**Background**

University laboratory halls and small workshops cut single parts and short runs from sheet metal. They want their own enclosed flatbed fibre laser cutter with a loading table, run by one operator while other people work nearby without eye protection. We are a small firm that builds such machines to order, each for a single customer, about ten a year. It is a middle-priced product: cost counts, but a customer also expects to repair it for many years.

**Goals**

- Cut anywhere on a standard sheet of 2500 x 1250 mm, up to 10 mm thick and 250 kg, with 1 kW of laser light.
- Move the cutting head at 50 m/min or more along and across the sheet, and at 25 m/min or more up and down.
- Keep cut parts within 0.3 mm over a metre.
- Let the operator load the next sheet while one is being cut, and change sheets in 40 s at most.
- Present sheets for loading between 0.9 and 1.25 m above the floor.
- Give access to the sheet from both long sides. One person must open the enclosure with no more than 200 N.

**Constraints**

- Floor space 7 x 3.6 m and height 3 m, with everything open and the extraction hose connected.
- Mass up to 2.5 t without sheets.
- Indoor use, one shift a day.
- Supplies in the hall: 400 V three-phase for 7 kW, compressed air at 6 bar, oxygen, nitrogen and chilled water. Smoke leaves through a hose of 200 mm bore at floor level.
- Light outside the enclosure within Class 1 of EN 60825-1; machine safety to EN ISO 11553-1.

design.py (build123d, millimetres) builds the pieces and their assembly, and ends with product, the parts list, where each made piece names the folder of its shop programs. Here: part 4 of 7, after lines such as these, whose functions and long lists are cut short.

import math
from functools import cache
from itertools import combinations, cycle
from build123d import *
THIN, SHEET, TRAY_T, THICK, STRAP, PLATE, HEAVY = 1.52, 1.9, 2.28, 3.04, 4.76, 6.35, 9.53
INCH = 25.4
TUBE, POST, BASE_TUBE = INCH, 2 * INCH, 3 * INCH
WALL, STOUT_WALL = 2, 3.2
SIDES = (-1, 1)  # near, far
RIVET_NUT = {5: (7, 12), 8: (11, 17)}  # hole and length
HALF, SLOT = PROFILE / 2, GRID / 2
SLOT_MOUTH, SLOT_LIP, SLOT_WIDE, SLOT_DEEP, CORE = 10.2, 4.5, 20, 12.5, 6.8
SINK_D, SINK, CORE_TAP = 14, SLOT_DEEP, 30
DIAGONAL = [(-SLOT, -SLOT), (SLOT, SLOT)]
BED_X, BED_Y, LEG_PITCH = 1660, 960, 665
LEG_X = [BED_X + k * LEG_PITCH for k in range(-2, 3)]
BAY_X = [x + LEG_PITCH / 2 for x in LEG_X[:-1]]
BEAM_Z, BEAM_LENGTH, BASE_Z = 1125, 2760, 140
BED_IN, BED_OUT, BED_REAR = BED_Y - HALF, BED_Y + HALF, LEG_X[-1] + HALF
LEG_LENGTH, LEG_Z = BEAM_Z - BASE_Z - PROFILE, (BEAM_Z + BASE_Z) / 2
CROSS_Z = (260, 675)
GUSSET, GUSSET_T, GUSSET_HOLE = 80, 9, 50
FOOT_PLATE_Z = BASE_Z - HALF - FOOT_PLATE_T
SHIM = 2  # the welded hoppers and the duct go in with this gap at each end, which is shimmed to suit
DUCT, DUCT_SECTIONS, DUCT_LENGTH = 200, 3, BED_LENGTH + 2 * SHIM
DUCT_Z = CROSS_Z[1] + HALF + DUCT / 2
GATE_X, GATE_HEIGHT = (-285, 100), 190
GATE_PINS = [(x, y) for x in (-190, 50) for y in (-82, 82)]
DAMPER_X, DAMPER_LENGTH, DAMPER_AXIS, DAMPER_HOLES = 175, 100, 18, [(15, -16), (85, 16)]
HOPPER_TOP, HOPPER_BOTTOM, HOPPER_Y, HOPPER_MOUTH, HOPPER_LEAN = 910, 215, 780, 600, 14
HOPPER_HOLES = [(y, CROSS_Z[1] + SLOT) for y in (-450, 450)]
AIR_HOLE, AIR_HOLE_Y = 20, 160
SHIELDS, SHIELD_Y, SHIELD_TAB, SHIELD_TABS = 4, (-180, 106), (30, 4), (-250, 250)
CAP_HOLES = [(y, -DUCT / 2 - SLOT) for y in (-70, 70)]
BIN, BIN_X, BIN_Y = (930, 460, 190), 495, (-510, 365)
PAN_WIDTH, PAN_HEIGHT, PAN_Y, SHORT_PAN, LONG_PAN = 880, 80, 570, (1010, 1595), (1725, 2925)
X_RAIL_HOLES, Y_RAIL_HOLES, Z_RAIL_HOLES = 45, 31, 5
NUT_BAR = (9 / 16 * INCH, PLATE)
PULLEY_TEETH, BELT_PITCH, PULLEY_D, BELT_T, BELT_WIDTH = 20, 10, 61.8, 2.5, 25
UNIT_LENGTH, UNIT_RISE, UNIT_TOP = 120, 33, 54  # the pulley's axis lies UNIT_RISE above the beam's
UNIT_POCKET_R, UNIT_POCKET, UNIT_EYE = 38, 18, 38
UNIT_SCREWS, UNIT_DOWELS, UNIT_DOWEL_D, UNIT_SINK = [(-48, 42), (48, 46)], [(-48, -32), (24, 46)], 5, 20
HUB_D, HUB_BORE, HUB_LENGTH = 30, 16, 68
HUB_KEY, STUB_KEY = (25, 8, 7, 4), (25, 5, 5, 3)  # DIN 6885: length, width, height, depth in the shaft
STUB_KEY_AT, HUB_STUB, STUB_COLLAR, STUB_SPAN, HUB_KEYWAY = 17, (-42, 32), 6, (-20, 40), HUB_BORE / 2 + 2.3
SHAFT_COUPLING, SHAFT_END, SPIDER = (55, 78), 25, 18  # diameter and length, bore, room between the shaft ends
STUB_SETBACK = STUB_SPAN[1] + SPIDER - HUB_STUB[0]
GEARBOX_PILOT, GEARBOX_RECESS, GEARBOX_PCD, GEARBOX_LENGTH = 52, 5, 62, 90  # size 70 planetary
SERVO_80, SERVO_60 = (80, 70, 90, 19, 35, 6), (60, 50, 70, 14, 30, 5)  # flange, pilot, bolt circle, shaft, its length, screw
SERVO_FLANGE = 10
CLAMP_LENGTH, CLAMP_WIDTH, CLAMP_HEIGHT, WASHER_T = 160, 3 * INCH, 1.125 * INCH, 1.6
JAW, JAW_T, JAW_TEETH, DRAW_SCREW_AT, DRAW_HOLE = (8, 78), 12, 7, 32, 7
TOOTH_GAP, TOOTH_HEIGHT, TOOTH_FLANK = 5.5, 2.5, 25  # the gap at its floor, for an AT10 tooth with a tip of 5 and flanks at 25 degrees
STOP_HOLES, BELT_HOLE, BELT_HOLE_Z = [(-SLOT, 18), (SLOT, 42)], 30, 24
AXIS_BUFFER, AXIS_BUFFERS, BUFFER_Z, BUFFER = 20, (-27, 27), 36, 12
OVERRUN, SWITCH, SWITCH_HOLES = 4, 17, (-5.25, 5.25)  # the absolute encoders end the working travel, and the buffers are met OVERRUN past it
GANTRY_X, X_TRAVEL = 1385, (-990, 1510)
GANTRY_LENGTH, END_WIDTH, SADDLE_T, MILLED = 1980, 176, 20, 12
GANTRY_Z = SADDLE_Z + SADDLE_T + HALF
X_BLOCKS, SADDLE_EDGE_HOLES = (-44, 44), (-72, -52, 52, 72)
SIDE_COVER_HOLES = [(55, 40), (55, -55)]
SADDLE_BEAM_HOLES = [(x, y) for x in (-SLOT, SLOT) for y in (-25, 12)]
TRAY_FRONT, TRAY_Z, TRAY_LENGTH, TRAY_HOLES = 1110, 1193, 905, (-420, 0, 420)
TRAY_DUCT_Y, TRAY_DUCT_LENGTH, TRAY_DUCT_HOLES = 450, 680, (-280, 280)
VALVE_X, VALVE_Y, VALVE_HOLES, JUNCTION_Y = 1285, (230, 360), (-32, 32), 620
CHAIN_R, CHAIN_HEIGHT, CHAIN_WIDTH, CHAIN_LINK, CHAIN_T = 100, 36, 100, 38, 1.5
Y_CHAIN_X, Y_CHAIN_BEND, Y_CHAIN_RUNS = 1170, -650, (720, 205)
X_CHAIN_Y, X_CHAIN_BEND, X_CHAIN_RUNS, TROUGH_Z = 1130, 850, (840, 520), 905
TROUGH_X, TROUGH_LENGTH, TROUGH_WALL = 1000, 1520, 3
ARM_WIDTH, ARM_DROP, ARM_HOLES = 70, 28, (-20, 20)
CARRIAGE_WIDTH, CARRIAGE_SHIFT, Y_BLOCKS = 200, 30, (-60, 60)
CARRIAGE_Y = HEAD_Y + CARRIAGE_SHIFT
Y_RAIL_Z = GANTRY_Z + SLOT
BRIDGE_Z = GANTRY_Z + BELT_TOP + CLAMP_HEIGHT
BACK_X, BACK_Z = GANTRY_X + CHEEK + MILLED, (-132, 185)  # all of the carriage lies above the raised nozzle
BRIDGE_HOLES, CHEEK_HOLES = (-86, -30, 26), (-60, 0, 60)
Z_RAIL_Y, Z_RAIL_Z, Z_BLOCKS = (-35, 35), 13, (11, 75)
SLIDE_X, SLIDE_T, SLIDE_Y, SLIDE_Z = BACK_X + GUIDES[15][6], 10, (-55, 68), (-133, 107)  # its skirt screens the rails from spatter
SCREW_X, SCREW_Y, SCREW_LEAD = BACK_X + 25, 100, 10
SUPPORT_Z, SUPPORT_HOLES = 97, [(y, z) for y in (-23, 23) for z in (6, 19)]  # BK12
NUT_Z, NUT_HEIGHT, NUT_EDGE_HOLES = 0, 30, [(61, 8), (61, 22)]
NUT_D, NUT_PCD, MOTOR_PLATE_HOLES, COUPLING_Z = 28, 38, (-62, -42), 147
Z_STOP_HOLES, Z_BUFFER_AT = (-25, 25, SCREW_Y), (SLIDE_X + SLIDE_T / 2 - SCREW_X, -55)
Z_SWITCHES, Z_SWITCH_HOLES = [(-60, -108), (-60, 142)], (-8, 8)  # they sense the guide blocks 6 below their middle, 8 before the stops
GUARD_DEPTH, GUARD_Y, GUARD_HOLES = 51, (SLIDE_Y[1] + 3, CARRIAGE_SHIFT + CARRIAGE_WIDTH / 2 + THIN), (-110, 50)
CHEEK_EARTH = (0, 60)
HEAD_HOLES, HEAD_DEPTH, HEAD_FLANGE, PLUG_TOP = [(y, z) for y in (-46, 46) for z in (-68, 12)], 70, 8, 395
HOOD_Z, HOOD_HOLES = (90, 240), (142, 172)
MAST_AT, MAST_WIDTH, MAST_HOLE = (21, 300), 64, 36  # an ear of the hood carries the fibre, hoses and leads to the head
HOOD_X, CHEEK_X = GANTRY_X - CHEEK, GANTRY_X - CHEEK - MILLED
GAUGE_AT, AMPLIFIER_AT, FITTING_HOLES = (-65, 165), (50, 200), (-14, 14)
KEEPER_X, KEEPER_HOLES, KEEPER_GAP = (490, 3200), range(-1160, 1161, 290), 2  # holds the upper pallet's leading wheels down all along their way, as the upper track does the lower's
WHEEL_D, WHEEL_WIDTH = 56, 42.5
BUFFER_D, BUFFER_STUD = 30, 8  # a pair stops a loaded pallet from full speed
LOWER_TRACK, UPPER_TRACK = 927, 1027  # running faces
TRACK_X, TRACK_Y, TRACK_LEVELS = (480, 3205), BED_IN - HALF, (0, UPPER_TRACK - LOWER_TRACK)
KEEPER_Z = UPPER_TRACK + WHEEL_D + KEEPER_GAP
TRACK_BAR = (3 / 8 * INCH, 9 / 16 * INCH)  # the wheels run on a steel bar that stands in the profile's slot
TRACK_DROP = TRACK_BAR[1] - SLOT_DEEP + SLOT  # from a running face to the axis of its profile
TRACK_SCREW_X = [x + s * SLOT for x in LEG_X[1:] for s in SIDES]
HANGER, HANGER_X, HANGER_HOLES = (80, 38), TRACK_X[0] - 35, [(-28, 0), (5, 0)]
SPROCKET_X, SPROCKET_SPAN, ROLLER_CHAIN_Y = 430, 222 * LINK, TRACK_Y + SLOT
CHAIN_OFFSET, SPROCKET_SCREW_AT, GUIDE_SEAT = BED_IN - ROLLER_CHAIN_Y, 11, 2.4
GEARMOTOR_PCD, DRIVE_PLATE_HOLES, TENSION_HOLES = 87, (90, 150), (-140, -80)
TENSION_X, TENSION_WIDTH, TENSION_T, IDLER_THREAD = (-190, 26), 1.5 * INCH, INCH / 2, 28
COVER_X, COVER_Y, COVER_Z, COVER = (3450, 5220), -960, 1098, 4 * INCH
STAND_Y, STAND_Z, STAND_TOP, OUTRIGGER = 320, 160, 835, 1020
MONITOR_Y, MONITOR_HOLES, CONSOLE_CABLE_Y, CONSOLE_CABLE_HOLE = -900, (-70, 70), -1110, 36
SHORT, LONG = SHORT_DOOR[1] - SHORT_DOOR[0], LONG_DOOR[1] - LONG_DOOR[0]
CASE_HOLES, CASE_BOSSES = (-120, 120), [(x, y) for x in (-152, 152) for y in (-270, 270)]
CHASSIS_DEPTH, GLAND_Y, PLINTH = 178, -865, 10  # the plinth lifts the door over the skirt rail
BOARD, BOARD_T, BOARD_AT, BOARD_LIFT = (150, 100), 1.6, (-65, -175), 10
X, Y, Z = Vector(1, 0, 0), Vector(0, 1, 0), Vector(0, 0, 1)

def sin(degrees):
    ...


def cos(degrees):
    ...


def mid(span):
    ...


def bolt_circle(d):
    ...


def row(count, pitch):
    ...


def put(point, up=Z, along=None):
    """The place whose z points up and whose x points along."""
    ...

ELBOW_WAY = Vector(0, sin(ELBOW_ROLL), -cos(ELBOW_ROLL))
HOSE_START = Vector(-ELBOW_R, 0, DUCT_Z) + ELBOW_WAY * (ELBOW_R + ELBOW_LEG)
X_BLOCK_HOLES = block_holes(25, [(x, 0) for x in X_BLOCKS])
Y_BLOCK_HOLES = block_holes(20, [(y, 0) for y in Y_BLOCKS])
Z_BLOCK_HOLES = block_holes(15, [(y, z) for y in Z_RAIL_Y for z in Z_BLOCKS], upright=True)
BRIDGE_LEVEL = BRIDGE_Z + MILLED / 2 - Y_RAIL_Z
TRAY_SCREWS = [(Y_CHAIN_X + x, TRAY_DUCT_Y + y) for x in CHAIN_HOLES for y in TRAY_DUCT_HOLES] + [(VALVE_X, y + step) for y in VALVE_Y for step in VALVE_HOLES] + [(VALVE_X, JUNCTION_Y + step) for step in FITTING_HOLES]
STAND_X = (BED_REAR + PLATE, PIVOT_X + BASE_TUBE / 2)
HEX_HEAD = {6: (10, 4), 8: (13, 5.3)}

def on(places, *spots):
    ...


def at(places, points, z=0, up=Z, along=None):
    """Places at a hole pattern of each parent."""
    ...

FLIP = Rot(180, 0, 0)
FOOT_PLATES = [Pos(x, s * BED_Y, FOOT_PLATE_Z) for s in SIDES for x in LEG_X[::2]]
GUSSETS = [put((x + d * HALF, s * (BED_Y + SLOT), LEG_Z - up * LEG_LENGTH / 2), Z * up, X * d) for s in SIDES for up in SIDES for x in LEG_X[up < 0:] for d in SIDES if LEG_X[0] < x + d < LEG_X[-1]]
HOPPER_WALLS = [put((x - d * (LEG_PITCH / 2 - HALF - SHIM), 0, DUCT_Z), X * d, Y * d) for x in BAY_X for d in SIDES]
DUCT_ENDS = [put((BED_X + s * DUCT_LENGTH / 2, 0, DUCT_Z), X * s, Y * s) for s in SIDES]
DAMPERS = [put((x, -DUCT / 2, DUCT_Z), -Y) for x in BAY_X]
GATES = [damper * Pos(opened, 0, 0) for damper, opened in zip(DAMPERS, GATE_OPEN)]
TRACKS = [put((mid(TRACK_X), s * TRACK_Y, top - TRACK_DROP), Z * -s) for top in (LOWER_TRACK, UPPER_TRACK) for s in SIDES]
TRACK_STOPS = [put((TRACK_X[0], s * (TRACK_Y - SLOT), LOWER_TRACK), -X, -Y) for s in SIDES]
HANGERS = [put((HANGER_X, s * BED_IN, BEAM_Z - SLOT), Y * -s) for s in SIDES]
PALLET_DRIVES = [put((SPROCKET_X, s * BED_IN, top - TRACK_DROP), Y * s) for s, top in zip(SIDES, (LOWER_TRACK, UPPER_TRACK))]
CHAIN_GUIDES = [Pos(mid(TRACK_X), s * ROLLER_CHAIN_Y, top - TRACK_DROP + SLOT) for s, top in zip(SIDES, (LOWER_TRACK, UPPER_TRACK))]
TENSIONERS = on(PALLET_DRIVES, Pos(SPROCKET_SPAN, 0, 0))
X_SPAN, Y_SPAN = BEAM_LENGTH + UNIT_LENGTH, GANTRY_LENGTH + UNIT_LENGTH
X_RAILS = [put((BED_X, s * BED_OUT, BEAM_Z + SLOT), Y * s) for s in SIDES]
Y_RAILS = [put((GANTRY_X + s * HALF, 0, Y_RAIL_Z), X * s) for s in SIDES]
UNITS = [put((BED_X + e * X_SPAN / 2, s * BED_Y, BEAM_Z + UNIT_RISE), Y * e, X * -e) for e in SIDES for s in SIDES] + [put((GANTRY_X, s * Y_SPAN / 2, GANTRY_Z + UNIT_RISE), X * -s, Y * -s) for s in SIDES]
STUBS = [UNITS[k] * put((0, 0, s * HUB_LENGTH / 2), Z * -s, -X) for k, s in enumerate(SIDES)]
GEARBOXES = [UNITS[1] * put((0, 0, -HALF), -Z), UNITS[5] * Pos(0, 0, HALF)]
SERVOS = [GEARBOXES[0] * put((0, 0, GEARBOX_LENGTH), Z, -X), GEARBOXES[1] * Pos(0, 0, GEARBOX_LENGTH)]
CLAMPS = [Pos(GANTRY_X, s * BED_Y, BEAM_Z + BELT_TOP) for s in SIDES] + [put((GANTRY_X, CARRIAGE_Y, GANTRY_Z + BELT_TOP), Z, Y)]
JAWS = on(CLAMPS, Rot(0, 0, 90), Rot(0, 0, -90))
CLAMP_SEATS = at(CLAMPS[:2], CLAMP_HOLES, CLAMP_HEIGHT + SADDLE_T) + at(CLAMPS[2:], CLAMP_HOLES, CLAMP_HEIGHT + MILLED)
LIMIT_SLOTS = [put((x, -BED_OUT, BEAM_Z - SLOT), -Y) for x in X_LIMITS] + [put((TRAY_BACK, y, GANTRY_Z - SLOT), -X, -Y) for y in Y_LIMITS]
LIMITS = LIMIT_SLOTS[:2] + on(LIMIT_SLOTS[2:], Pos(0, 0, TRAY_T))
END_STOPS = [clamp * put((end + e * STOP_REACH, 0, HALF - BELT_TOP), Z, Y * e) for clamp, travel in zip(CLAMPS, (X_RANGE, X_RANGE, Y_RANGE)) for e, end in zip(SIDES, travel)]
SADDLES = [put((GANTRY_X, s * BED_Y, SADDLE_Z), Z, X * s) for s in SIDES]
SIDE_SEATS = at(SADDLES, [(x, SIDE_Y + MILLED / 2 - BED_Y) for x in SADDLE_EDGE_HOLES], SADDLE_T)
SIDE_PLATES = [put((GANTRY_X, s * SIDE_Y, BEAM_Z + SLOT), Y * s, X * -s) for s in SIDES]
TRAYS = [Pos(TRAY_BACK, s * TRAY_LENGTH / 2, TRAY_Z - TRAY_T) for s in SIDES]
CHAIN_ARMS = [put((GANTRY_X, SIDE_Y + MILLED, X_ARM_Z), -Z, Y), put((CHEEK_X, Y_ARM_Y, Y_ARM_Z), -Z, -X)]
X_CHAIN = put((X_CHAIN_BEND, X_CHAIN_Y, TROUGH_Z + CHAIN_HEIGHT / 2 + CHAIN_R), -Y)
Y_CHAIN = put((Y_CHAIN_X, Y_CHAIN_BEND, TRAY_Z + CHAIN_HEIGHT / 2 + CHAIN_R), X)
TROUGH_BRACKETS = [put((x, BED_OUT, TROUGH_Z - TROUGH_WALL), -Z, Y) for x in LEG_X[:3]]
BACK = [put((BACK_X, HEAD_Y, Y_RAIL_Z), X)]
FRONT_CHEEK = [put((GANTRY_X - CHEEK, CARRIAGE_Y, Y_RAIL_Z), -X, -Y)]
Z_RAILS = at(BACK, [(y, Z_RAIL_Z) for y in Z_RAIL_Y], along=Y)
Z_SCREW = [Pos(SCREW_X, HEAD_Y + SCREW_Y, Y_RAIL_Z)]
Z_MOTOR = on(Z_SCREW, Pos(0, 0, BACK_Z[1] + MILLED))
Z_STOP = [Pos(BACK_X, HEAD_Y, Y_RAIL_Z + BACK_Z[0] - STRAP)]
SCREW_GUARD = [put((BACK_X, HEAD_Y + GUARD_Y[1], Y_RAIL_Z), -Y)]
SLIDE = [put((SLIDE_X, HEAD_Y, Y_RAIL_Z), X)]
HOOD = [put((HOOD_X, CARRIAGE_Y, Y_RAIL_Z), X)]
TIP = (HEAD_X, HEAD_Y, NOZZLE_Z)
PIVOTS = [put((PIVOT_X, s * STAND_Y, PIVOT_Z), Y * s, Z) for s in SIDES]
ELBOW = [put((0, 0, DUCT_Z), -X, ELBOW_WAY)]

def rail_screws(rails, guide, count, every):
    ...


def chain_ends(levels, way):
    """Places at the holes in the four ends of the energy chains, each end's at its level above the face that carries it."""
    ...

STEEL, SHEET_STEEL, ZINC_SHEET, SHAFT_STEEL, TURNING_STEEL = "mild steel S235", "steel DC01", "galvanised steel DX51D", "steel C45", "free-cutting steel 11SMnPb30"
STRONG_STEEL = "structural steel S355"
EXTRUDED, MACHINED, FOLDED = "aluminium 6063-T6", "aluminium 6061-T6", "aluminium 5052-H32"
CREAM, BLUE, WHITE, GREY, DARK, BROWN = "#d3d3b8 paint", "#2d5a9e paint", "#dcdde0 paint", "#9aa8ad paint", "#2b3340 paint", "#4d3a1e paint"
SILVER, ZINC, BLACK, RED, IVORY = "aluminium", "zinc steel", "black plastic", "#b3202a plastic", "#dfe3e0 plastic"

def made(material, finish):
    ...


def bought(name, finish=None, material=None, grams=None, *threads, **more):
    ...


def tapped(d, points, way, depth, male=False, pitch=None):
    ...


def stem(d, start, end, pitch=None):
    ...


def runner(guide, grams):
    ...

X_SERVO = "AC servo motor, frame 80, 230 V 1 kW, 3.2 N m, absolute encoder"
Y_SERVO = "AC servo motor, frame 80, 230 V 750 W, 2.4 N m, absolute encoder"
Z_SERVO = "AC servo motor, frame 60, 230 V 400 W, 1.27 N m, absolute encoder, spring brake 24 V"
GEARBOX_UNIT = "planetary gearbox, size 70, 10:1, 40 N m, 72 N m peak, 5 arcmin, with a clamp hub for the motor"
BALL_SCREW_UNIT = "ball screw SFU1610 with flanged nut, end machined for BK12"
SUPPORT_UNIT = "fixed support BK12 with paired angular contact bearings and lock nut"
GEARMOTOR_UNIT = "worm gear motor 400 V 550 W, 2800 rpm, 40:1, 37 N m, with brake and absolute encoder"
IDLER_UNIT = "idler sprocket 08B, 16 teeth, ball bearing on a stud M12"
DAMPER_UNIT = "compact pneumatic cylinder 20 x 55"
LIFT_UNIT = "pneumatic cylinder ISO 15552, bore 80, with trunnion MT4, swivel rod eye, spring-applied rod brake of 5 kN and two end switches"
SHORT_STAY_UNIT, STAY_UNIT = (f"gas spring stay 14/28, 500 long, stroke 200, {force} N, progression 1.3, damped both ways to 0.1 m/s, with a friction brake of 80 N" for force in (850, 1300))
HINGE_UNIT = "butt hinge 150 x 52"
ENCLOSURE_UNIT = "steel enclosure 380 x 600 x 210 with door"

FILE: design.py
ENTRY_UNIT = "snap-in split cable entry frame 110 x 150 with foam seal and strain relief, IP54"
MONITOR_UNIT = "19 inch monitor 230 V 25 W"
POD_UNIT = "desk emergency stop, two NC contacts, 24 V"
PENDANT_UNIT = "jog pendant with emergency stop, 24 V"
STATION_UNIT = "push button station 24 V: hold-to-run button with two NO contacts, emergency stop with two NC contacts"
WASHER = {"folder": "end_washer", **made(STEEL, ZINC)}
GLAZING = {**made("acrylic", "clear"), "stock": "laser filter acrylic, OD 6 at 1070 nm, EN 12254"}  # it is cut like plain acrylic, which must not take its place
RUBBER_BUFFER = bought("polyurethane buffer 30 x 12, stud M8", "black rubber", "rubber", None, stem(BUFFER_STUD, 0, -9))
EARTH_STUD = bought("earth stud M5 with toothed washer and ring lug", "brass", "brass C360", None, stem(5, 0, -11))
ENCLOSURE_CASE = bought(ENCLOSURE_UNIT, GREY, SHEET_STEEL, None, tapped(6, [(x, y, -CHASSIS_DEPTH) for x, y in CASE_BOSSES], -Z, 13))
FITTING_THREADS = tapped(4, [(x, 0, 0) for x in FITTING_HOLES], Z, 9)

PIECES = {
    # bed
    "X beam": made(EXTRUDED, SILVER),
    "Base beam": made(EXTRUDED, SILVER),
    "Leg": made(EXTRUDED, SILVER),
    "Cross member": made(EXTRUDED, SILVER),
    "Beam screw": bought("ISO4762 M8x90"),
    "Cross screw": bought("ISO4762 M8x90"),
    "Gusset": bought("die-cast corner bracket 80 x 80, slot 10", "#9a917a paint", "aluminium A380"),
    "Gusset screw": bought("ISO4762 M8x20"),
    "Foot plate": made(STEEL, ZINC),
    "Foot plate screw": bought("ISO4762 M8x40"),
    "Bed foot": bought("levelling foot M24, disc 110", ZINC, STEEL, None, stem(24, 28, 96)),
    "Bed lock nut": bought("ISO4035 M24"),
    "Bed track": made(EXTRUDED, SILVER),
    "Track screw": bought("ISO4762 M8x75"),
    "Track bar": made(SHAFT_STEEL, "steel"),
    "Track stop": made(STRONG_STEEL, GREY),
    "Track hanger": made(STEEL, GREY),
    "Track stop screw": bought("ISO7380 M8x30"),
    "Track buffer": RUBBER_BUFFER,
    "Wheel keeper": made(STEEL, GREY),
    # extraction
    "Hopper wall": made(SHEET_STEEL, GREY),
    "Slag plate": made(SHEET_STEEL, GREY),
    "Hopper ridge": made(SHEET_STEEL, GREY),
    "Hose grommet": bought("snap grommet for a hole of 20", "black rubber", "silicone"),
    "Duct section": made(SHEET_STEEL, GREY),
    "Duct floor": made(SHEET_STEEL, GREY),
    "Port plate": made(STEEL, GREY),
    "Spark shield": made(STEEL, "steel"),
    "Duct outlet": made(STEEL, GREY),
    "Duct cap": made(STEEL, GREY),
    "Spigot": made(STEEL, GREY),
    "Shim": bought("slotted shim pack 30 x 30 for M8, 0.5 to 4 to suit", "stainless steel", "stainless steel 304"),
    "Damper gate": made(ZINC_SHEET, ZINC),
    "Gate screw": bought("shoulder screw 8 x 2.5, M6", "blackened steel", SHAFT_STEEL, None, stem(6, 0, -6)),
    "Damper cylinder": bought(DAMPER_UNIT, SILVER, MACHINED, 280),
    "Damper rod": bought(DAMPER_UNIT, "chrome", SHAFT_STEEL, 70, stem(8, 0, -12)),
    "Damper nut": bought("ISO7040 M8"),
    "Damper screw": bought("ISO4762 M5x45"),
    "Elbow": bought("segmented duct bend 90 degrees, 225 with a spigot of 200", "#66737d paint", ZINC_SHEET),
    "Elbow clamp": bought("worm drive hose clip 230", "stainless steel", "stainless steel 304"),
    "Hose": bought("corrugated extraction hose 200", "#b9b59c plastic", "TPU", 3500),
    "Hose clamp": bought("worm drive hose clip 205", "stainless steel", "stainless steel 304"),
    "Scrap bin": made(SHEET_STEEL, CREAM),
    "Short pan": made(SHEET_STEEL, GREY),
    "Long pan": made(SHEET_STEEL, GREY),
    # pallet drives
    "Drive plate": made(STEEL, ZINC),
    "Tension plate": made(STRONG_STEEL, ZINC),
    "Tension washer": bought("ISO7089 M8"),
    "Tension screw": bought("ISO4762 M8x25"),
    "Jack screw": bought("ISO4017 M6x40"),
    "Jack lock nut": bought("ISO4032 M6"),
    "Pallet gearmotor": bought(GEARMOTOR_UNIT, GREY, "aluminium A380", 11000, tapped(6, [(x, y, 0) for x, y in bolt_circle(GEARMOTOR_PCD)], Z, 12)),
    "Gearmotor shaft": bought(GEARMOTOR_UNIT, "steel", SHAFT_STEEL, 800),
    "Gearmotor screw": bought("ISO4762 M6x16"),
    "Drive sprocket": bought("sprocket 08B, 16 teeth, bore 19 with keyway and tapped hole", "blackened steel", SHAFT_STEEL, None, tapped(5, [(21, 0, SPROCKET_SCREW_AT)], -X, 8.7)),
    "Sprocket screw": bought("ISO4026 M5x8"),
    "Idler sprocket": bought(IDLER_UNIT, "blackened steel", SHAFT_STEEL),
    "Idler stud": bought(IDLER_UNIT, "steel", SHAFT_STEEL, None, stem(12, CHAIN_OFFSET, CHAIN_OFFSET + IDLER_THREAD)),
    "Chain guard": made(ZINC_SHEET, ZINC),
    "Idler nut": bought("ISO4032 M12"),
    "Roller chain": bought("roller chain 08B-1, 460 links", "blackened steel", SHAFT_STEEL, 4100),
    "Chain guide": bought("slide strip for slot 10, with a fixing hole", BLACK, "HDPE"),
    "Guide screw": bought("TAPPING 4.2x22"),
    # belt axes
    "X rail": bought("profile rail HGR25 x 2730", "steel", "bearing steel 100Cr6"),
    "X nut bar": made(STEEL, "steel"),
    "X rail screw": bought("ISO4762 M6x25"),
    "X block": runner(25, 510),
    "Unit body": made(MACHINED, SILVER),
    "X motor body": made(MACHINED, SILVER),
    "Unit lid": made(MACHINED, SILVER),
    "Y motor lid": made(MACHINED, SILVER),
    "Unit dowel": bought("ISO2338 5x16"),
    "Unit screw": bought("ISO4762 M6x45"),
    "Unit tie screw": bought("ISO4762 M8x120"),
    "Bearing outer ring": bought("BEARING 6005"),
    "Bearing inner ring": bought("BEARING 6005"),
    "Pulley hub": made(SHAFT_STEEL, "blackened steel"),
    "Hub key": bought("parallel key DIN 6885 A 8 x 7 x 25", "steel", SHAFT_STEEL),
    "Pulley": bought("timing pulley AT10, 20 teeth, for a belt of 25, bore 30 H7 with keyway and tapped hole", SILVER, MACHINED, None, tapped(5, [(TOOTH_HEIGHT - PULLEY_D / 2, 0, 0)], X, 10)),
    "Pulley screw": bought("ISO4026 M5x10"),
    "X belt": bought("timing belt 25 AT10, steel cords, open length of 5940", "#e6dfba plastic", "TPU", 900),
    "Y belt": bought("timing belt 25 AT10, steel cords, open length of 4380", "#e6dfba plastic", "TPU", 660),
    "Cross shaft": made(STEEL, WHITE),
    "Shaft stub": made(STRONG_STEEL, WHITE),
    "Shaft coupling": bought("backlash-free jaw coupling 55 x 78, 60 N m, with clamp hubs of 25", SILVER, MACHINED, 320),
    "Hub stub": made(SHAFT_STEEL, "blackened steel"),
    "Stub key": bought("parallel key DIN 6885 A 5 x 5 x 25", "steel", SHAFT_STEEL),
    "Gearbox": bought(GEARBOX_UNIT, SILVER, MACHINED, 1300, tapped(5, [(x, y, 0) for x, y in bolt_circle(GEARBOX_PCD)], Z, 12), tapped(6, [(x, y, GEARBOX_LENGTH) for x, y in bolt_circle(SERVO_80[2])], -Z, 14)),
    "Gearbox output": bought(GEARBOX_UNIT, "steel", SHAFT_STEEL, 450),
    "Gearbox input": bought(GEARBOX_UNIT, "steel", SHAFT_STEEL, 250),
    "Gearbox screw": bought("ISO4762 M5x25"),
    "X motor": bought(X_SERVO, DARK, MACHINED, 2700),
    "X rotor": bought(X_SERVO, "steel", SHAFT_STEEL, 800),
    "Y motor": bought(Y_SERVO, DARK, MACHINED, 2200),
    "Y rotor": bought(Y_SERVO, "steel", SHAFT_STEEL, 650),
    "Servo screw": bought("ISO4762 M6x20"),
    "Clamp block": made(MACHINED, SILVER),
    "Belt jaw": made(MACHINED, SILVER),
    "Draw screw": bought("ISO4762 M6x100"),
    "Clamp washer": bought("ISO7089 M6"),
    "X clamp screw": bought("ISO4762 M6x60"),
    "Y clamp screw": bought("ISO4762 M6x50"),
    "End stop": made(STRONG_STEEL, ZINC),
    "Axis buffer": bought("polyurethane buffer 20 x 20, stud M6", "black rubber", "rubber", None, stem(6, 0, -6)),
    "Limit switch": bought("inductive block switch 17 x 17 x 28, range 5, 24 V PNP, normally closed", BLACK, "PBT-GF30", 20),
    "Switch nut": made(STEEL, "steel"),
    "X limit screw": bought("ISO4762 M3x25"),
    "Y limit screw": bought("ISO4762 M3x30"),
    # gantry
    "Gantry beam": made(EXTRUDED, SILVER),
    "Saddle": made(MACHINED, SILVER),
    "Far saddle": made(MACHINED, SILVER),
    "Saddle screw": bought("ISO4762 M8x20"),
    "Side plate": made(MACHINED, SILVER),
    "Side plate washer": bought("ISO7089 M6"),
    "Side plate screw": bought("ISO4762 M6x35"),
    "X block screw": bought("ISO4762 M6x12"),
    "Side cover": made(FOLDED, SILVER),
    "Y rail": bought("profile rail HGR20 x 1850", "steel", "bearing steel 100Cr6"),
    "Y nut bar": made(STEEL, "steel"),
    "Y rail screw": bought("ISO4762 M5x20"),
    "Near tray": made(FOLDED, "#6f7d86 paint"),
    "Far tray": made(FOLDED, "#6f7d86 paint"),
    "Tray duct": made(EXTRUDED, WHITE),
    "Gas valve": bought("solenoid valve for cutting gas with a check valve in its outlet, 25 bar, 24 V 8 W", "#3d6fae plastic", "brass C360", 450, tapped(4, [(0, y, 0) for y in VALVE_HOLES], Z, 9)),
    "Junction box": bought("sensor distribution box, 4 x M8, 24 V", BLACK, "PBT-GF30", 90, FITTING_THREADS),
    "Tray floor screw": bought("ISO7380 M4x10"),
    "Duct nut": bought("ISO10511 M4"),
    "X chain arm": made(STEEL, ZINC),
    "Y chain arm": made(STEEL, DARK),
    "Chain arm screw": bought("ISO4762 M5x12"),
    "X energy chain": bought("flexible energy chain band 36 x 100, R100, 1700 long", "#1c2c4a plastic", "PA6", 1400, flexible=True),
    "Y energy chain": bought("flexible energy chain band 36 x 100, R100, 1360 long", "#1c2c4a plastic", "PA6", 1100, flexible=True),
    "Chain screw": bought("ISO7380 M5x12"),
    "Chain nut": bought("ISO7040 M5"),
    "Chain trough": made(STEEL, GREY),
    "Trough bracket": made(STEEL, GREY),
    # carriage
    "Y block": runner(20, 300),
    "Carriage back": made(MACHINED, SILVER),
    "Carriage cheek": made(MACHINED, SILVER),
    "Carriage bridge": made(MACHINED, SILVER),
    "Y block screw": bought("ISO4762 M5x12"),
    "Bridge screw": bought("ISO4762 M5x20"),
    "Z rail": bought("profile rail HGR15 x 290", "steel", "bearing steel 100Cr6"),
    "Z rail screw": bought("ISO4762 M4x20"),
    "Screw support": bought(SUPPORT_UNIT, "blackened steel", SHAFT_STEEL, 320),
    "Support screw": bought("ISO4762 M5x40"),
    "Z motor plate": made(MACHINED, SILVER),
    "Z plate screw": bought("ISO4762 M5x25"),
    "Z motor": bought(Z_SERVO, DARK, MACHINED, 1500),
    "Z motor screw": bought("ISO4762 M5x20"),
    "Z buffer": bought("polyurethane buffer 15 x 30, stud M5", "black rubber", "rubber", None, stem(5, 0, -10)),
    "Z stop": made(STEEL, ZINC),
    "Screw guard": made(ZINC_SHEET, ZINC),
    "Guard screw": bought("ISO7380 M4x10"),
    "Z switch": bought("inductive block switch, range 4, 24 V PNP, normally closed", BLACK, "PBT-GF30", 15),
    "Z switch screw": bought("ISO4762 M3x35"),
    "Carriage earth stud": EARTH_STUD,
    "Hood": made(FOLDED, DARK),
    "Hood screw": bought("ISO7380 M4x10"),
    "Hood grommet": bought("snap grommet for a hole of 36", "black rubber", "rubber"),
    "Gas regulator": bought("proportional gas pressure regulator with gauge, 0.3 to 25 bar, oxygen clean, 24 V 10 W, set by 0 to 10 V", "chrome", MACHINED, 450, FITTING_THREADS),
    "Height amplifier": bought("capacitive height sensor amplifier with two switch inputs, 24 V", RED, MACHINED, 120, FITTING_THREADS),
    "Fitting screw": bought("ISO7380 M4x8"),
    # Z screw
    "Ball screw": bought(BALL_SCREW_UNIT, "steel", "bearing steel 100Cr6"),
    "Support bearing": bought(SUPPORT_UNIT, "steel", "bearing steel 100Cr6", 80),
    "Coupling": bought("bellows coupling 32 x 35 with clamp hubs, 10 to 14", SILVER, MACHINED, 60),
    "Z rotor": bought(Z_SERVO, "steel", SHAFT_STEEL, 400),
    # Z slide
    "Z block": runner(15, 180),
    "Z slide": made(MACHINED, SILVER),
    "Z block screw": bought("ISO4762 M4x10"),
    "Nut bracket": made(MACHINED, SILVER),
    "Nut bracket screw": bought("ISO4762 M5x20"),
    "Ball nut": bought(BALL_SCREW_UNIT, "steel", "bearing steel 100Cr6"),
    "Ball nut screw": bought("ISO4762 M5x20"),
    "Cutting head": bought("fibre laser cutting head, 3 kW, QBH, lenses 30, f 127, with height sensor and a focus drive with built-in driver, 24 V 1 A, set by 0 to 10 V", "#8794b5 paint", MACHINED, 3500, tapped(11, [(0, 0, 15)], Z, 9, pitch=0.75)),
    "Head screw": bought("ISO4762 M5x16"),
    "Nozzle": bought("cutting nozzle 28 x 15, M11, orifice 1.5", "copper", "copper", None, stem(11, 15, 21, 0.75)),
    # table stand
    "Stand rail": made(STEEL, WHITE),
    "Stand leg": made(STEEL, WHITE),
    "Stand brace": made(STEEL, WHITE),
    "Stand tie": made(STEEL, WHITE),
    "Outrigger": made(STEEL, WHITE),
    "Stand flange": made(STEEL, WHITE),
    "Pivot boss": made(STEEL, WHITE),
    "Pivot bush": bought("bronze bush 25 x 32 x 90", "bronze", "phosphor bronze"),
    "Outrigger plug": bought("ribbed tube plug 3 x 2 inch", BLACK, "HDPE"),
    "Foot nut": made(STEEL, CREAM),
    "Foot": bought("levelling foot M16, disc 110", CREAM, STEEL, None, stem(16, 28, 140)),
    "Foot lock nut": bought("ISO4035 M16"),
    "Lift arm": made(STEEL, GREY),
    "Lift bridge": made(STEEL, GREY),
    "Lift cheek": made(STEEL, GREY),
    "Lift cheek screw": bought("ISO4762 M12x35"),
    "Lift boss": made("phosphor bronze", "bronze"),
    "Lift arm screw": bought("ISO4762 M8x25"),
    "Lift cylinder": bought(LIFT_UNIT, SILVER, MACHINED, 5200),
    "Lift rod": bought(LIFT_UNIT, "chrome", SHAFT_STEEL, 1900),
    "Cylinder switch": bought(LIFT_UNIT, BLACK, "PA6", 10),
    # tilting table
    "Table beam": made(EXTRUDED, SILVER),
    "Table cross beam": made(EXTRUDED, SILVER),
    "Table screw": bought("ISO4762 M8x90"),
    "Table track": made(STEEL, GREY),
    "Table stop": made(STEEL, GREY),
    "Table buffer": RUBBER_BUFFER,
    "Track chair": made(STEEL, GREY),
    "Clevis": made(STEEL, ZINC),
    "Pivot pin": made(SHAFT_STEEL, "blackened steel"),
    "Pivot washer": WASHER,
    "Pivot screw": bought("ISO7380 M8x20"),
    "Lift plate": made(STEEL, ZINC),
    "Lift plate screw": bought("ISO4762 M8x22"),
    "Lift sleeve": made(SHAFT_STEEL, "blackened steel"),
    "Lift bolt": bought("ISO4762 M12x40"),
    "Sensor cover": made(STEEL, CREAM),
    "Cover end": made(STEEL, CREAM),
    "Cover plug": bought("ribbed tube plug 4 x 4 inch", IVORY, "HDPE"),
    "Cover bracket": made(STEEL, BROWN),
    "Edge sensor": bought("laser line sheet edge sensor, 24 V, RS-485 with its own address", IVORY, "ABS", 250, tapped(6, [(0, COVER / 2 - WALL, 0)], -Y, 14)),
    "Sensor screw": bought("ISO7380 M6x12"),
    "Pallet switch": bought("heavy-duty photoelectric switch with swivel lens and background suppression, range 20 to 120, 24 V PNP", "#6b5a22 paint", "zinc", 900),
    "Button box": bought(STATION_UNIT, CREAM, SHEET_STEEL, 1800),
    "Start button": bought(STATION_UNIT, "#17805c plastic", "PA6", 40),
    "Station stop button": bought(STATION_UNIT, RED, "PA6", 70),
    # pallets: lower, upper
    "Pallet side": made(STEEL, GREY),
    "Pallet cross tube": made(STEEL, GREY),
    "Comb": made(STEEL, GREY),
    "Slat": made(ZINC_SHEET, ZINC),
    "Axle": made(SHAFT_STEEL, "steel"),
    "Wheel": bought("flanged track wheel 56, sealed bearings, bore 3/4 inch", ZINC, SHAFT_STEEL),
    "End washer": WASHER,
    "Axle screw": bought("ISO7380 M8x20"),
    "Dog spacer": made(TURNING_STEEL, ZINC),
    "Tow dog": made("wear steel 450 HB", "blackened steel"),
    "Dog screw": bought("ISO4762 M8x50"),
    "Waiting sheet": bought("film-coated aluminium sheet 1950 x 1000", "#4cc4ff plastic", FOLDED, prop=True),
    "Work sheet": bought("film-coated aluminium sheet 1550 x 750", "#4cc4ff plastic", FOLDED, prop=True),
    # cabin side frames: near, far
    "Front post": made(STEEL, CREAM),
    "Skirt rail": made(STEEL, CREAM),
    "Sill": made(STEEL, CREAM),
    "Rear post": made(STEEL, CREAM),
    "Middle post": made(STEEL, CREAM),
    "Bay post": made(STEEL, CREAM),
    "Panel tab": made(STEEL, CREAM),
    "Rafter knee": made(STEEL, CREAM),
    "Cable trunk": made(STEEL, CREAM),
    "Lamp arm": made(STEEL, CREAM),
    "Loading lamp": bought("LED dome indicator 24 V, stud M8", "#2d6b50 plastic", "PC", 40, stem(8, 0, -8)),
    "Rear bar": made(STEEL, CREAM),
    "Arm plug": bought("ribbed tube plug 2 x 1 inch", IVORY, "HDPE"),
    "Curtain bar": made(STEEL, CREAM),
    "Pane rail": made(STEEL, CREAM),
    "Rear pane": GLAZING,
    "Rear bolt": bought("ISO7380 M8x45"),
    "Post nut": bought("flush rivet nut M8", ZINC, STEEL, None, tapped(8, [(0, 0, 0)], -Z, RIVET_NUT[8][1])),
    "Crush sleeve": bought("spacer sleeve 12 x 8.4, 23.4 long", ZINC, STEEL),
    "Curtain": bought("laser-safe strip curtain, soft film 1.5", "#e4e9f2 plastic", "TPU", flexible=True),
    "Curtain keeper": made(EXTRUDED, SILVER),
    "Service panel": made(SHEET_STEEL, CREAM),
    "Recessed pull": bought("recessed pull 170 x 32, self-adhesive", "#8f9288 plastic", "ABS"),
    "Bar lock": bought("cylinder lock M22 with a square of 8", "chrome", "zinc", None, stem(22, 0, -20), tapped(5, [(0, 0, -POST - THICK + 0.2)], Z, 13)),
    "Lock bar": made(ZINC_SHEET, ZINC),
    "Lock screw": bought("ISO7380 M5x10"),
    "Front bay panel": made(SHEET_STEEL, CREAM),
    "Middle bay panel": made(SHEET_STEEL, CREAM),
    "Rear bay panel": made(SHEET_STEEL, CREAM),
    "Bay panel screw": bought("ISO7380 M5x8"),
    # roof truss
    "Spine": made(STEEL, CREAM),
    "King post": made(STEEL, CREAM),
    "Ridge": made(STEEL, CREAM),
    "Rafter": made(STEEL, CREAM),
    "Rafter ear": made(STEEL, CREAM),
    "Front tie": made(STEEL, CREAM),
    "Rear tie": made(STEEL, CREAM),
    "Rafter bolt": bought("ISO4017 M8x50"),
    "Ridge bolt": bought("ISO4017 M8x45"),
    "Ridge nut": bought("ISO4032 M8"),
    # console wall
    "Low front rail": made(STEEL, CREAM),
    "Front rail": made(STEEL, CREAM),
    "Top front rail": made(STEEL, CREAM),
    "Shelf stud": made(STEEL, CREAM),
    "Lower stud": made(STEEL, CREAM),
    "Upper stud": made(STEEL, CREAM),
    "Wall lug": made(STEEL, CREAM),
    "Strut boss": made(STEEL, CREAM),
    "Window panel": made(SHEET_STEEL, CREAM),
    "Middle panel": made(SHEET_STEEL, CREAM),
    "Console panel": made(SHEET_STEEL, CREAM),
    "Far lower panel": made(SHEET_STEEL, CREAM),
    "Near lower panel": made(SHEET_STEEL, CREAM),
    "Duct panel": made(SHEET_STEEL, CREAM),
    "Kick strip": made(SHEET_STEEL, CREAM),
    "Duct collar": made(SHEET_STEEL, CREAM),
    "Hatch cover": made(SHEET_STEEL, CREAM),
    "Wide pane": GLAZING,
    "Middle pane": GLAZING,
    "Niche floor": made(SHEET_STEEL, CREAM),
    "Niche roof": made(SHEET_STEEL, CREAM),
    "Niche side": made(SHEET_STEEL, CREAM),
    "Niche pane": GLAZING,
    "Niche screw": bought("TAPPING 4.2x9.5"),
    "Grommet": bought("snap grommet for a hole of 36", "black rubber", "rubber"),
    "Shelf bracket": made(SHEET_STEEL, CREAM),
    "Shelf": made("plywood", "#e3e0b4 paint"),
    "Monitor": bought(MONITOR_UNIT, "#c9cdc8 plastic", "ABS", 3500, tapped(4, [(0, y, 0) for y in MONITOR_HOLES], Z, 9)),
    "Screen": bought(MONITOR_UNIT, "#c3b4d2 plastic", "glass", 900),
    "Monitor screw": bought("ISO7380 M4x8"),
    "Keyboard": bought("USB keyboard", IVORY, "ABS", 800),
    "Mouse": bought("USB mouse", BLACK, "ABS", 100),
    "Stop pod": bought(POD_UNIT, BLACK, "ABS", 350),
    "Pod button": bought(POD_UNIT, RED, "PA6", 30),
    "Isolator": bought("enclosed lockable mains isolator, 400 V 32 A", CREAM, "PC", 1100),
    "Socket strip": bought("socket strip 230 V 10 A", BLACK, "ABS V0", 600),
    # short doors: near, far
    "Short eave rail": made(STEEL, BLUE),
    "Short bottom rail": made(STEEL, BLUE),
    "Short transom": made(STEEL, BLUE),
    "Short grip": made(STEEL, BLUE),
    "Short hinge rail": made(STEEL, BLUE),
    "Narrow door gusset": made(SHEET_STEEL, BLUE),
    "Wide door gusset": made(SHEET_STEEL, BLUE),
    "Short side pane": GLAZING,
    "Short grip pane": GLAZING,
    "Short roof pane": GLAZING,
    # long doors: near, far
    "Long eave rail": made(STEEL, BLUE),
    "Long bottom rail": made(STEEL, BLUE),
    "Mullion": made(STEEL, BLUE),
    "Long grip": made(STEEL, BLUE),
    "Long hinge rail": made(STEEL, BLUE),
    "Long side pane": GLAZING,
    "Long grip pane": GLAZING,
    "Long roof pane": GLAZING,
    # all four doors
    "Stile": made(STEEL, BLUE),
    "Roof bar": made(STEEL, BLUE),
    "Short stay fin": made(STEEL, BLUE),
    "Stay fin": made(STEEL, BLUE),
    "Strut lug": made(STEEL, CREAM),
    "Spine leaf": bought(HINGE_UNIT, "brass", "brass C260"),
    "Door leaf": bought(HINGE_UNIT, "brass", "brass C260"),
    "Short stay barrel": bought(SHORT_STAY_UNIT, SILVER, STEEL, 480),
    "Short stay rod": bought(SHORT_STAY_UNIT, "chrome", SHAFT_STEEL, 280),
    "Stay barrel": bought(STAY_UNIT, SILVER, STEEL, 480),
    "Stay rod": bought(STAY_UNIT, "chrome", SHAFT_STEEL, 280),
    "Stay foot pin": bought("shoulder screw 10 x 12, M8", "blackened steel", SHAFT_STEEL, None, stem(8, 0, -13)),
    "Stay top pin": bought("low-head shoulder screw 10 x 12, M8, head 16 x 3", "blackened steel", SHAFT_STEEL, None, stem(8, 0, -13)),
    "Short door pad": bought(f"self-adhesive rubber strip 18 x 8, {SHORT} long", "black rubber", "rubber"),
    "Long door pad": bought(f"self-adhesive rubber strip 18 x 8, {LONG} long", "black rubber", "rubber"),
    "Door switch": bought("fail-safe inductive door switch, range 12, two channels, 24 V", "#d8b020 plastic", "PBT-GF30", 120),
    "Door switch screw": bought("TAPPING 4.2x32"),
    # electrics
    "Enclosure": ENCLOSURE_CASE,
    "Drive enclosure": ENCLOSURE_CASE,
    "Filter fan": bought("snap-in filter fan 116 x 116, 24 V 3 W, 20 m3/h", IVORY, "ABS V0", 300),
    "Outlet filter": bought("snap-in outlet filter 116 x 116", IVORY, "ABS V0"),
    "Cable entry": bought(ENTRY_UNIT, BLACK, "PA6 V0"),
    "Entry seal": bought(ENTRY_UNIT, "black rubber", "foam"),
    "Enclosure screw": bought("ISO7380 M8x20"),
    "Control door": bought(ENCLOSURE_UNIT, GREY, SHEET_STEEL),
    "Power door": bought(ENCLOSURE_UNIT, GREY, SHEET_STEEL),
    "Drive door": bought(ENCLOSURE_UNIT, GREY, SHEET_STEEL),
    "Control window": made("acrylic", "#30343a plastic"),
    "Enclosure lock": bought("cam lock M22 with key", "chrome", "zinc", None, stem(22, 0, -16)),
    "Stop button": bought("emergency stop button 22, two NC contacts, 24 V", RED, "PA6", 70, stem(22, 0, -30)),
    "Power switch": bought("illuminated twin push button 22, 24 V", "#d8481c plastic", "PA6", 50, stem(22, 0, -30)),
    "Ready lamp": bought("LED indicator 22, 24 V", "#35d98a plastic", "PC", 25, stem(22, 0, -30)),
    "Ring nut": bought("panel nut M22 x 1.5", ZINC, "zinc", None, tapped(22, [(0, 0, 0)], Z, 5)),
    "Control chassis": made(STEEL, ZINC),
    "Power chassis": made(STEEL, ZINC),
    "Drive chassis": made(STEEL, ZINC),
    "Chassis screw": bought("ISO7380 M6x12"),
    "Motion controller": bought("CNC motion controller with fieldbus, RS-485 and two analogue outputs, 24 V 12 W", DARK, "ABS V0", 700),
    "Height controller": bought("capacitive height controller, 24 V 8 W", DARK, "ABS V0", 450),
    "Valve terminal": bought("pneumatic valve terminal with four 5/2, two closed-centre 5/3 and one 3/2 valve, pressure switch and four inputs, 24 V 8 W", SILVER, MACHINED, 800),
    "Breaker": bought("circuit breaker, three poles, 400 V C25 A", IVORY, "PA6 V0", 380),
    "Drive breaker": bought("circuit breaker, three poles and neutral, 400 V C16 A", IVORY, "PA6 V0", 380),
    "Branch breaker": bought("residual current circuit breaker 230 V B10 A, 30 mA", IVORY, "PA6 V0", 220),
    "Source breaker": bought("circuit breaker, pole and neutral, 230 V C20 A", IVORY, "PA6 V0", 130),
    "Contactor": bought("contactor 400 V 25 A, coil 24 V", IVORY, "PA6 V0", 500),
    "Safety relay": bought("safety relay, modular, 10 two-channel inputs, 5 safe outputs with delays, 24 V", "#d8b020 plastic", "PA6 V0", 300),
    "Mains filter": bought("mains filter for three phases and neutral, 400 V 25 A", SILVER, MACHINED, 1100),
    "Power supply": bought("power supply 230 V to 24 V 10 A", SILVER, MACHINED, 900),
    "Terminal block": bought("terminal block 400 V 32 A with earth terminals", GREY, "PA6 V0", 250),
    "Servo drive": bought("servo drive 230 V 1 kW, 18 A peak, with 24 V control supply, brake output and safe torque off", DARK, "ABS V0", 1500),
    "Inverter": bought("frequency inverter 400 V 0.75 kW with brake output, encoder input and safe torque off", DARK, "ABS V0", 1000),
    "Device screw": bought("ISO7380 M4x8"),
    "Interface board": made("FR4", "green"),
    "Board spacer": bought("hexagon spacer M3 x 10, male and female", "brass", "brass C360", None, stem(3, 0, -5), tapped(3, [(0, 0, BOARD_LIFT)], -Z, 7)),
    "Board screw": bought("ISO4762 M3x6"),
    "Equipment deck": made(STEEL, GREY),
    "Laser source": bought("fibre laser source, 1 kW of light, 230 V 3300 W, water cooled, two-channel interlock, QBH cable of 7 rated R80 in motion", WHITE, MACHINED, 28000),
    "Computer": bought("industrial computer 230 V 200 W", DARK, SHEET_STEEL, 8000),
    "Rack screw": bought("ISO4762 M5x10"),
    "Pendant": bought(PENDANT_UNIT, BLACK, "ABS", 450),
    "Pendant button": bought(PENDANT_UNIT, RED, "PA6", 40),
    "Manifold": bought("block of five quick couplings: oxygen, nitrogen, air, water in and out", "brass", "brass C360", 900),
    "Slot earth stud": bought("earth stud M8 with toothed washer and ring lug", "brass", "brass C360", None, stem(8, 0, -10)),
    "Cabin earth stud": EARTH_STUD,
    "Hammer nut": bought("hammer nut M8, slot 10", ZINC, STEEL, None, tapped(8, [(0, 0, -1)], -Z, SLOT_LIP + 3)),
    "Rivet nut": bought("flush rivet nut M5", ZINC, STEEL, None, tapped(5, [(0, 0, 0)], -Z, RIVET_NUT[5][1])),
    "Button screw M8x16": bought("ISO7380 M8x16"),
    "Button screw M8x12": bought("ISO7380 M8x12"),
    "Button screw M5x16": bought("ISO7380 M5x16"),
    "Tapping screw": bought("TAPPING 4.2x13"),
}

PLACES = {
    # bed
    "X beam": [Pos(BED_X, s * BED_Y, BEAM_Z) for s in SIDES],
    "Base beam": [put((BED_X, s * BED_Y, BASE_Z), -Z) for s in SIDES],
    "Leg": [put((x, s * BED_Y, LEG_Z), Y * s, Z) for s in SIDES for x in LEG_X],
    "Cross member": [put((x, 0, z), Z, Y) for z in CROSS_Z for x in LEG_X],
    "Beam screw": [put((leg + x, s * BED_Y + up * y, z + up * (HALF - SINK)), Z * up) for s in SIDES for up, z in zip(SIDES, (BASE_Z, BEAM_Z)) for leg in LEG_X for x, y in DIAGONAL],
    "Cross screw": [put((leg + s * x, s * (BED_OUT - SINK), level + z), Y * s) for s in SIDES for leg in LEG_X for level in CROSS_Z for x, z in DIAGONAL],
    "Gusset": GUSSETS,
    "Gusset screw": on(GUSSETS, put((GUSSET_HOLE, 0, GUSSET_T)), put((GUSSET_T, 0, GUSSET_HOLE), X, Z)),
    "Foot plate": FOOT_PLATES,
    "Foot plate screw": at(FOOT_PLATES, DIAGONAL, 0, -Z),
    "Bed foot": on(FOOT_PLATES, Pos(0, 0, -FOOT_PLATE_Z)),
    "Bed lock nut": on(FOOT_PLATES, Rot(0, 0, 15) * FLIP),
    "Bed track": TRACKS,
    "Track screw": at(TRACKS, [(x - mid(TRACK_X), HALF - SINK) for x in TRACK_SCREW_X], 0, Y, Z),
    "Track bar": [Pos(mid(TRACK_X), s * (TRACK_Y - SLOT), top - TRACK_BAR[1]) for top in (LOWER_TRACK, UPPER_TRACK) for s in SIDES],
    "Track stop": [TRACK_STOPS[0], TRACK_STOPS[1] * put((0, 0, HEAVY), -Z, -X)],
    "Track hanger": HANGERS,
    "Hanger screw": at(HANGERS, HANGER_HOLES, PLATE),
    "Track stop screw": at(TRACK_STOPS, [(0, z - TRACK_DROP) for z in TRACK_LEVELS], HEAVY),
    "Track buffer": at(TRACK_STOPS, [(0, z + WHEEL_D / 2) for z in TRACK_LEVELS], 0, -Z),
    "Wheel keeper": [put((mid(KEEPER_X), s * BED_IN, KEEPER_Z), Z, X * -s) for s in SIDES],
    "Keeper screw": [put((mid(KEEPER_X) - x, s * (BED_IN - STRAP), BEAM_Z - SLOT), Y * -s) for s in SIDES for x in KEEPER_HOLES],
    # extraction
    "Hopper wall": HOPPER_WALLS,
    "Slag plate": [put((x, s * HOPPER_MOUTH, HOPPER_BOTTOM + 5), Vector(0, -s * cos(HOPPER_LEAN), sin(HOPPER_LEAN)), X * s) for x in BAY_X for s in SIDES],
    "Hopper ridge": [put((x, 0, HOPPER_BOTTOM + 282), (Y - Z).normalized()) for x in BAY_X],
    "Hopper screw": at(HOPPER_WALLS, [(y, z - DUCT_Z) for y, z in HOPPER_HOLES], THIN),
    "Hose grommet": at(HOPPER_WALLS[::2], [(AIR_HOLE_Y, 0)]),
    "Duct section": [put((BED_X + x, DUCT / 2, DUCT_Z), -Y) for x in row(DUCT_SECTIONS, DUCT_LENGTH / DUCT_SECTIONS)],
    "Duct floor": [Pos(BED_X, 0, DUCT_Z - DUCT / 2)],
    "Port plate": [put((BED_X, PLATE - DUCT / 2, DUCT_Z), -Y)],
    "Spark shield": [Pos(BED_X + x, 0, DUCT_Z + DUCT / 2) for x in row(SHIELDS, DUCT_LENGTH / SHIELDS)],
    "Duct outlet": DUCT_ENDS[:1],
    "Duct cap": DUCT_ENDS[1:],
    "Spigot": on(DUCT_ENDS[:1], Pos(0, 0, THICK)),
    "Duct screw": at(DUCT_ENDS, CAP_HOLES, THICK),
    "Shim": at(HOPPER_WALLS, [(y, z - DUCT_Z) for y, z in HOPPER_HOLES], -SHIM) + at(DUCT_ENDS, CAP_HOLES, -SHIM, Z, -X),
    "Damper gate": on(GATES, Pos(0, 0, 0.25)),
    "Gate screw": at(DAMPERS, GATE_PINS),
    "Damper cylinder": on(DAMPERS, Pos(DAMPER_X, 0, 0)),
    "Damper rod": at(GATES, [(GATE_X[1], 0)], DAMPER_AXIS, X),
    "Damper nut": at(GATES, [(GATE_X[1] - SHEET, 0)], DAMPER_AXIS, -X),
    "Damper screw": at(DAMPERS, [(DAMPER_X + x, y) for x, y in DAMPER_HOLES], 2 * DAMPER_AXIS),
    "Elbow": ELBOW,
    "Elbow clamp": on(ELBOW, put((0, 0, -34), Z, -X)),
    "Hose": [Pos(HOSE_START)],
    "Hose clamp": [put(HOSE_START + ELBOW_WAY * 16, ELBOW_WAY, ELBOW_WAY.cross(X))],

    "Scrap bin": [Pos(BIN_X, y, 0) for y in BIN_Y],
    "Short pan": [Pos(mid(SHORT_PAN), s * PAN_Y, 0) for s in SIDES],
    "Long pan": [Pos(mid(LONG_PAN), s * PAN_Y, 0) for s in SIDES],
    # pallet drives
    "Drive plate": PALLET_DRIVES,
    "Tension plate": TENSIONERS,
    "Drive plate screw": at(PALLET_DRIVES, [(x, 0) for x in DRIVE_PLATE_HOLES], PLATE),
    "Tension washer": at(TENSIONERS, [(x, 0) for x in TENSION_HOLES], TENSION_T),
    "Tension screw": at(TENSIONERS, [(x, 0) for x in TENSION_HOLES], TENSION_T + WASHER_T),
    "Jack screw": at(TENSIONERS, [(BED_REAR + HEX_HEAD[6][1] - SPROCKET_X - SPROCKET_SPAN, 0)], TENSION_T / 2, -X),
    "Jack lock nut": at(TENSIONERS, [(TENSION_X[0], 0)], TENSION_T / 2, -X),
    "Pallet gearmotor": on(PALLET_DRIVES, Pos(0, 0, PLATE)),
    "Gearmotor shaft": on(PALLET_DRIVES, Pos(0, 0, PLATE)),
    "Gearmotor screw": at(PALLET_DRIVES, bolt_circle(GEARMOTOR_PCD), 0, -Z),
    "Drive sprocket": on(PALLET_DRIVES, Pos(0, 0, -CHAIN_OFFSET)),
    "Sprocket screw": on(PALLET_DRIVES, put((20, 0, SPROCKET_SCREW_AT - CHAIN_OFFSET), X)),
    "Idler sprocket": on(TENSIONERS, Pos(0, 0, -CHAIN_OFFSET)),
    "Idler stud": on(TENSIONERS, Pos(0, 0, -CHAIN_OFFSET)),
    "Chain guard": on(TENSIONERS, Pos(0, 0, TENSION_T + THIN) * FLIP),
    "Idler nut": on(TENSIONERS, Pos(0, 0, TENSION_T + THIN)),
    "Roller chain": on(PALLET_DRIVES, Pos(0, 0, -CHAIN_OFFSET)),
    "Chain guide": CHAIN_GUIDES,
    "Guide screw": on(CHAIN_GUIDES, Pos(0, 0, GUIDE_SEAT)),
    # belt axes
    "X rail": X_RAILS,
    "X nut bar": on(X_RAILS, Pos(0, 0, -SLOT_LIP - NUT_BAR[1])),
    "X rail screw": rail_screws(X_RAILS, 25, X_RAIL_HOLES, 2),
    "X block": at(X_RAILS, [(GANTRY_X - BED_X + x, 0) for x in X_BLOCKS]),
    "Unit body": UNITS[:1] + UNITS[2:],
    "X motor body": UNITS[1:2],
    "Unit lid": UNITS[:5],
    "Y motor lid": UNITS[5:],
    "Unit dowel": at(UNITS, UNIT_DOWELS, -9),
    "Unit screw": at(UNITS, UNIT_SCREWS, HALF - 6.5),
    "Unit tie screw": on(UNITS, *[put((UNIT_SINK - UNIT_LENGTH / 2, -UNIT_RISE - SLOT, s * SLOT), -X) for s in SIDES]),
    "Bearing outer ring": on(UNITS, *[put((0, 0, s * UNIT_POCKET), Z * s) for s in SIDES]),
    "Bearing inner ring": on(UNITS, *[put((0, 0, s * UNIT_POCKET), Z * s) for s in SIDES]),
    "Pulley hub": UNITS,
    "Hub key": on(UNITS, put((HUB_KEY[3] - HUB_D / 2, 0, 0), -X, Z)),
    "Pulley": UNITS,
    "Pulley screw": on(UNITS, put((HUB_KEY[3] - HUB_KEY[2] - HUB_D / 2 - 10, 0, 0), -X)),
    "X belt": UNITS[:2],
    "Y belt": UNITS[5:],
    "Cross shaft": [put((BED_X - X_SPAN / 2, 0, BEAM_Z + UNIT_RISE), Y)],
    "Shaft stub": on(STUBS, Pos(0, 0, -STUB_SETBACK)),
    "Shaft coupling": on(STUBS, Pos(0, 0, HUB_STUB[0] - SPIDER / 2)),
    "Hub stub": STUBS,
    "Stub key": on(STUBS, put((STUB_KEY[3] - HUB_BORE / 2, 0, STUB_KEY_AT), -X, Z)),
    "Gearbox": GEARBOXES,
    "Gearbox output": GEARBOXES,
    "Gearbox input": GEARBOXES,
    "Gearbox screw": at(GEARBOXES, bolt_circle(GEARBOX_PCD), UNIT_POCKET + 6 - HALF, -Z),
    "X motor": SERVOS[:1],
    "X rotor": SERVOS[:1],
    "Y motor": SERVOS[1:],
    "Y rotor": SERVOS[1:],
    "Servo screw": at(SERVOS, bolt_circle(SERVO_80[2]), SERVO_FLANGE),
    "Clamp block": CLAMPS,
    "Belt jaw": JAWS,
    "Draw screw": at(JAWS, [(DRAW_SCREW_AT, JAW[1])], -JAW_T / 2, Y),
    "Clamp washer": CLAMP_SEATS,
    "X clamp screw": on(CLAMP_SEATS[:8], Pos(0, 0, WASHER_T)),
    "Y clamp screw": on(CLAMP_SEATS[8:], Pos(0, 0, WASHER_T)),
    "End stop": END_STOPS,
    "End stop screw": at(END_STOPS, STOP_HOLES, PLATE, Z, Y),
    "Axis buffer": at(END_STOPS, [(x, PLATE) for x in AXIS_BUFFERS], BUFFER_Z, Y),
    "Limit switch": LIMITS,
    "Switch nut": on(LIMIT_SLOTS, Pos(0, 0, -SLOT_LIP - NUT_BAR[1])),
    "X limit screw": at(LIMITS[:2], [(x, 0) for x in SWITCH_HOLES], SWITCH),
    "Y limit screw": at(LIMITS[2:], [(x, 0) for x in SWITCH_HOLES], SWITCH),
    # gantry
    "Gantry beam": [put((GANTRY_X, 0, GANTRY_Z), Z, Y)],
    "Saddle": on(SADDLES[:1], put((0, 0, SADDLE_T), -Z, -X)),
    "Far saddle": on(SADDLES[1:], put((0, 0, SADDLE_T), -Z, -X)),
    "Saddle screw": at(SADDLES, SADDLE_BEAM_HOLES, 8.5, -Z, Y),
    "Side plate": SIDE_PLATES,
    "Side plate washer": SIDE_SEATS[4:],
    "Side plate screw": SIDE_SEATS[:4] + on(SIDE_SEATS[4:], Pos(0, 0, WASHER_T)),
    "X block screw": at(SIDE_PLATES, X_BLOCK_HOLES, MILLED - 6.5),
    "Side cover": on(SIDE_PLATES[:1], Pos(0, 0, MILLED)),
    "Side cover screw": at(SIDE_PLATES[:1], SIDE_COVER_HOLES, MILLED + THIN),
    "Y rail": Y_RAILS,
    "Y nut bar": on(Y_RAILS, Pos(0, 0, -SLOT_LIP - NUT_BAR[1])),
    "Y rail screw": rail_screws(Y_RAILS, 20, Y_RAIL_HOLES, 2),
    "Near tray": TRAYS[:1],
    "Far tray": TRAYS[1:],
    "Tray screw": at(TRAYS, [(-TRAY_T, y) for y in TRAY_HOLES], GANTRY_Z - SLOT - TRAY_Z + TRAY_T, -X),
    "Tray duct": [put((Y_CHAIN_X, TRAY_DUCT_Y, TRAY_Z + 0.75 * INCH), Z, Y)],
    "Gas valve": [Pos(VALVE_X, y, TRAY_Z) for y in VALVE_Y],
    "Junction box": [put((VALVE_X, JUNCTION_Y, TRAY_Z), Z, Y)],
    "Tray floor screw": [put((x, y, TRAY_Z - TRAY_T), -Z) for x, y in TRAY_SCREWS],
    "Duct nut": [Pos(x, y, TRAY_Z + WALL) for x, y in TRAY_SCREWS[:4]],
    "X chain arm": CHAIN_ARMS[:1],
    "Y chain arm": CHAIN_ARMS[1:],
    "Chain arm screw": at(CHAIN_ARMS, [(THICK, y) for y in ARM_HOLES], ARM_DROP, X),
    "X energy chain": [X_CHAIN],
    "Y energy chain": [Y_CHAIN],
    "Chain screw": chain_ends((-TROUGH_WALL, -THICK, -TRAY_T, -THICK), -Y),
    "Chain nut": chain_ends([CHAIN_T] * 4, Y),
    "Chain trough": [Pos(TROUGH_X, X_CHAIN_Y, TROUGH_Z - TROUGH_WALL)],
    "Trough bracket": TROUGH_BRACKETS,
    "Trough screw": at(TROUGH_BRACKETS, [(THICK, -SLOT), (THICK, SLOT)], ARM_DROP, X, Z),
    # carriage
    "Y block": at(Y_RAILS, [(CARRIAGE_Y + y, 0) for y in Y_BLOCKS]),
    "Carriage back": on(BACK, Pos(0, 0, -MILLED)),
    "Carriage cheek": FRONT_CHEEK,
    "Carriage bridge": [Pos(GANTRY_X, CARRIAGE_Y, BRIDGE_Z)],
    "Y block screw": at(FRONT_CHEEK, Y_BLOCK_HOLES, MILLED - 5.5) + at(BACK, [(y + CARRIAGE_SHIFT, z) for y, z in Y_BLOCK_HOLES], -5.5),
    "Bridge screw": at(BACK, [(y + CARRIAGE_SHIFT, BRIDGE_LEVEL) for y in BRIDGE_HOLES], -5.5) + [Pos(CHEEK_X + MILLED / 2, CARRIAGE_Y + y, BRIDGE_Z + MILLED) for y in CHEEK_HOLES],
    "Z rail": Z_RAILS,
    "Z rail screw": rail_screws(Z_RAILS, 15, Z_RAIL_HOLES, 1),
    "Screw support": on(Z_SCREW, Pos(0, 0, SUPPORT_Z)),
    "Support screw": on(Z_SCREW, *[put((7.5, y, SUPPORT_Z + z), X) for y, z in SUPPORT_HOLES]),
    "Z motor plate": on(Z_SCREW, Pos(0, 0, BACK_Z[1])),
    "Z plate screw": at(Z_MOTOR, [(BACK_X - MILLED / 2 - SCREW_X, y) for y in MOTOR_PLATE_HOLES]),
    "Z motor": on(Z_MOTOR, Rot(0, 0, 180)),
    "Z motor screw": at(Z_MOTOR, bolt_circle(SERVO_60[2]), SERVO_FLANGE),
    "Z buffer": at(Z_SCREW, [Z_BUFFER_AT], BACK_Z[1], -Z),
    "Z stop": Z_STOP,
    "Z stop screw": at(Z_STOP, [(-MILLED / 2, y) for y in Z_STOP_HOLES], 0, -Z),
    "Screw guard": SCREW_GUARD,
    "Guard screw": at(SCREW_GUARD, [(-MILLED / 2, z) for z in GUARD_HOLES], 0, -Z),
    "Z switch": at(BACK, Z_SWITCHES),
    "Z switch screw": at(BACK, [(y, z + step) for y, z in Z_SWITCHES for step in Z_SWITCH_HOLES], 25),
    "Carriage earth stud": at(FRONT_CHEEK, [CHEEK_EARTH], MILLED),
    "Hood": HOOD,
    "Hood screw": [put((BACK_X - MILLED / 2, CARRIAGE_Y + s * (CARRIAGE_WIDTH / 2 + THIN), Y_RAIL_Z + z), Y * s) for s in SIDES for z in HOOD_HOLES],
    "Hood grommet": at(HOOD, [MAST_AT]),
    "Gas regulator": at(HOOD, [GAUGE_AT], 0, -Z, -X),
    "Height amplifier": at(HOOD, [AMPLIFIER_AT], 0, -Z, -X),
    "Fitting screw": at(HOOD, [(y + step, z) for y, z in (GAUGE_AT, AMPLIFIER_AT) for step in FITTING_HOLES], THIN),
    # Z screw
    "Ball screw": Z_SCREW,
    "Support bearing": on(Z_SCREW, Pos(0, 0, SUPPORT_Z)),
    "Coupling": on(Z_SCREW, Pos(0, 0, COUPLING_Z)),
    "Z rotor": Z_MOTOR,
    # Z slide
    "Z block": at(Z_RAILS, [(z - Z_RAIL_Z, 0) for z in Z_BLOCKS]),
    "Z slide": SLIDE,
    "Z block screw": at(SLIDE, Z_BLOCK_HOLES, SLIDE_T - 4.5),
    "Nut bracket": on(Z_SCREW, Pos(0, 0, NUT_Z)),
    "Nut bracket screw": at(SLIDE, [(y, NUT_Z + z) for y, z in NUT_EDGE_HOLES], SLIDE_T),
    "Ball nut": on(Z_SCREW, Pos(0, 0, NUT_Z + NUT_HEIGHT)),
    "Ball nut screw": at(Z_SCREW, bolt_circle(NUT_PCD), NUT_Z + NUT_HEIGHT + 10),
    "Cutting head": [Pos(TIP)],
    "Head screw": at(SLIDE, HEAD_HOLES, SLIDE_T + HEAD_FLANGE),
    "Nozzle": [Pos(TIP)],
    # table stand
    "Stand rail": [Pos(mid(STAND_X), s * STAND_Y, STAND_Z) for s in SIDES],
    "Stand leg": PIVOTS,
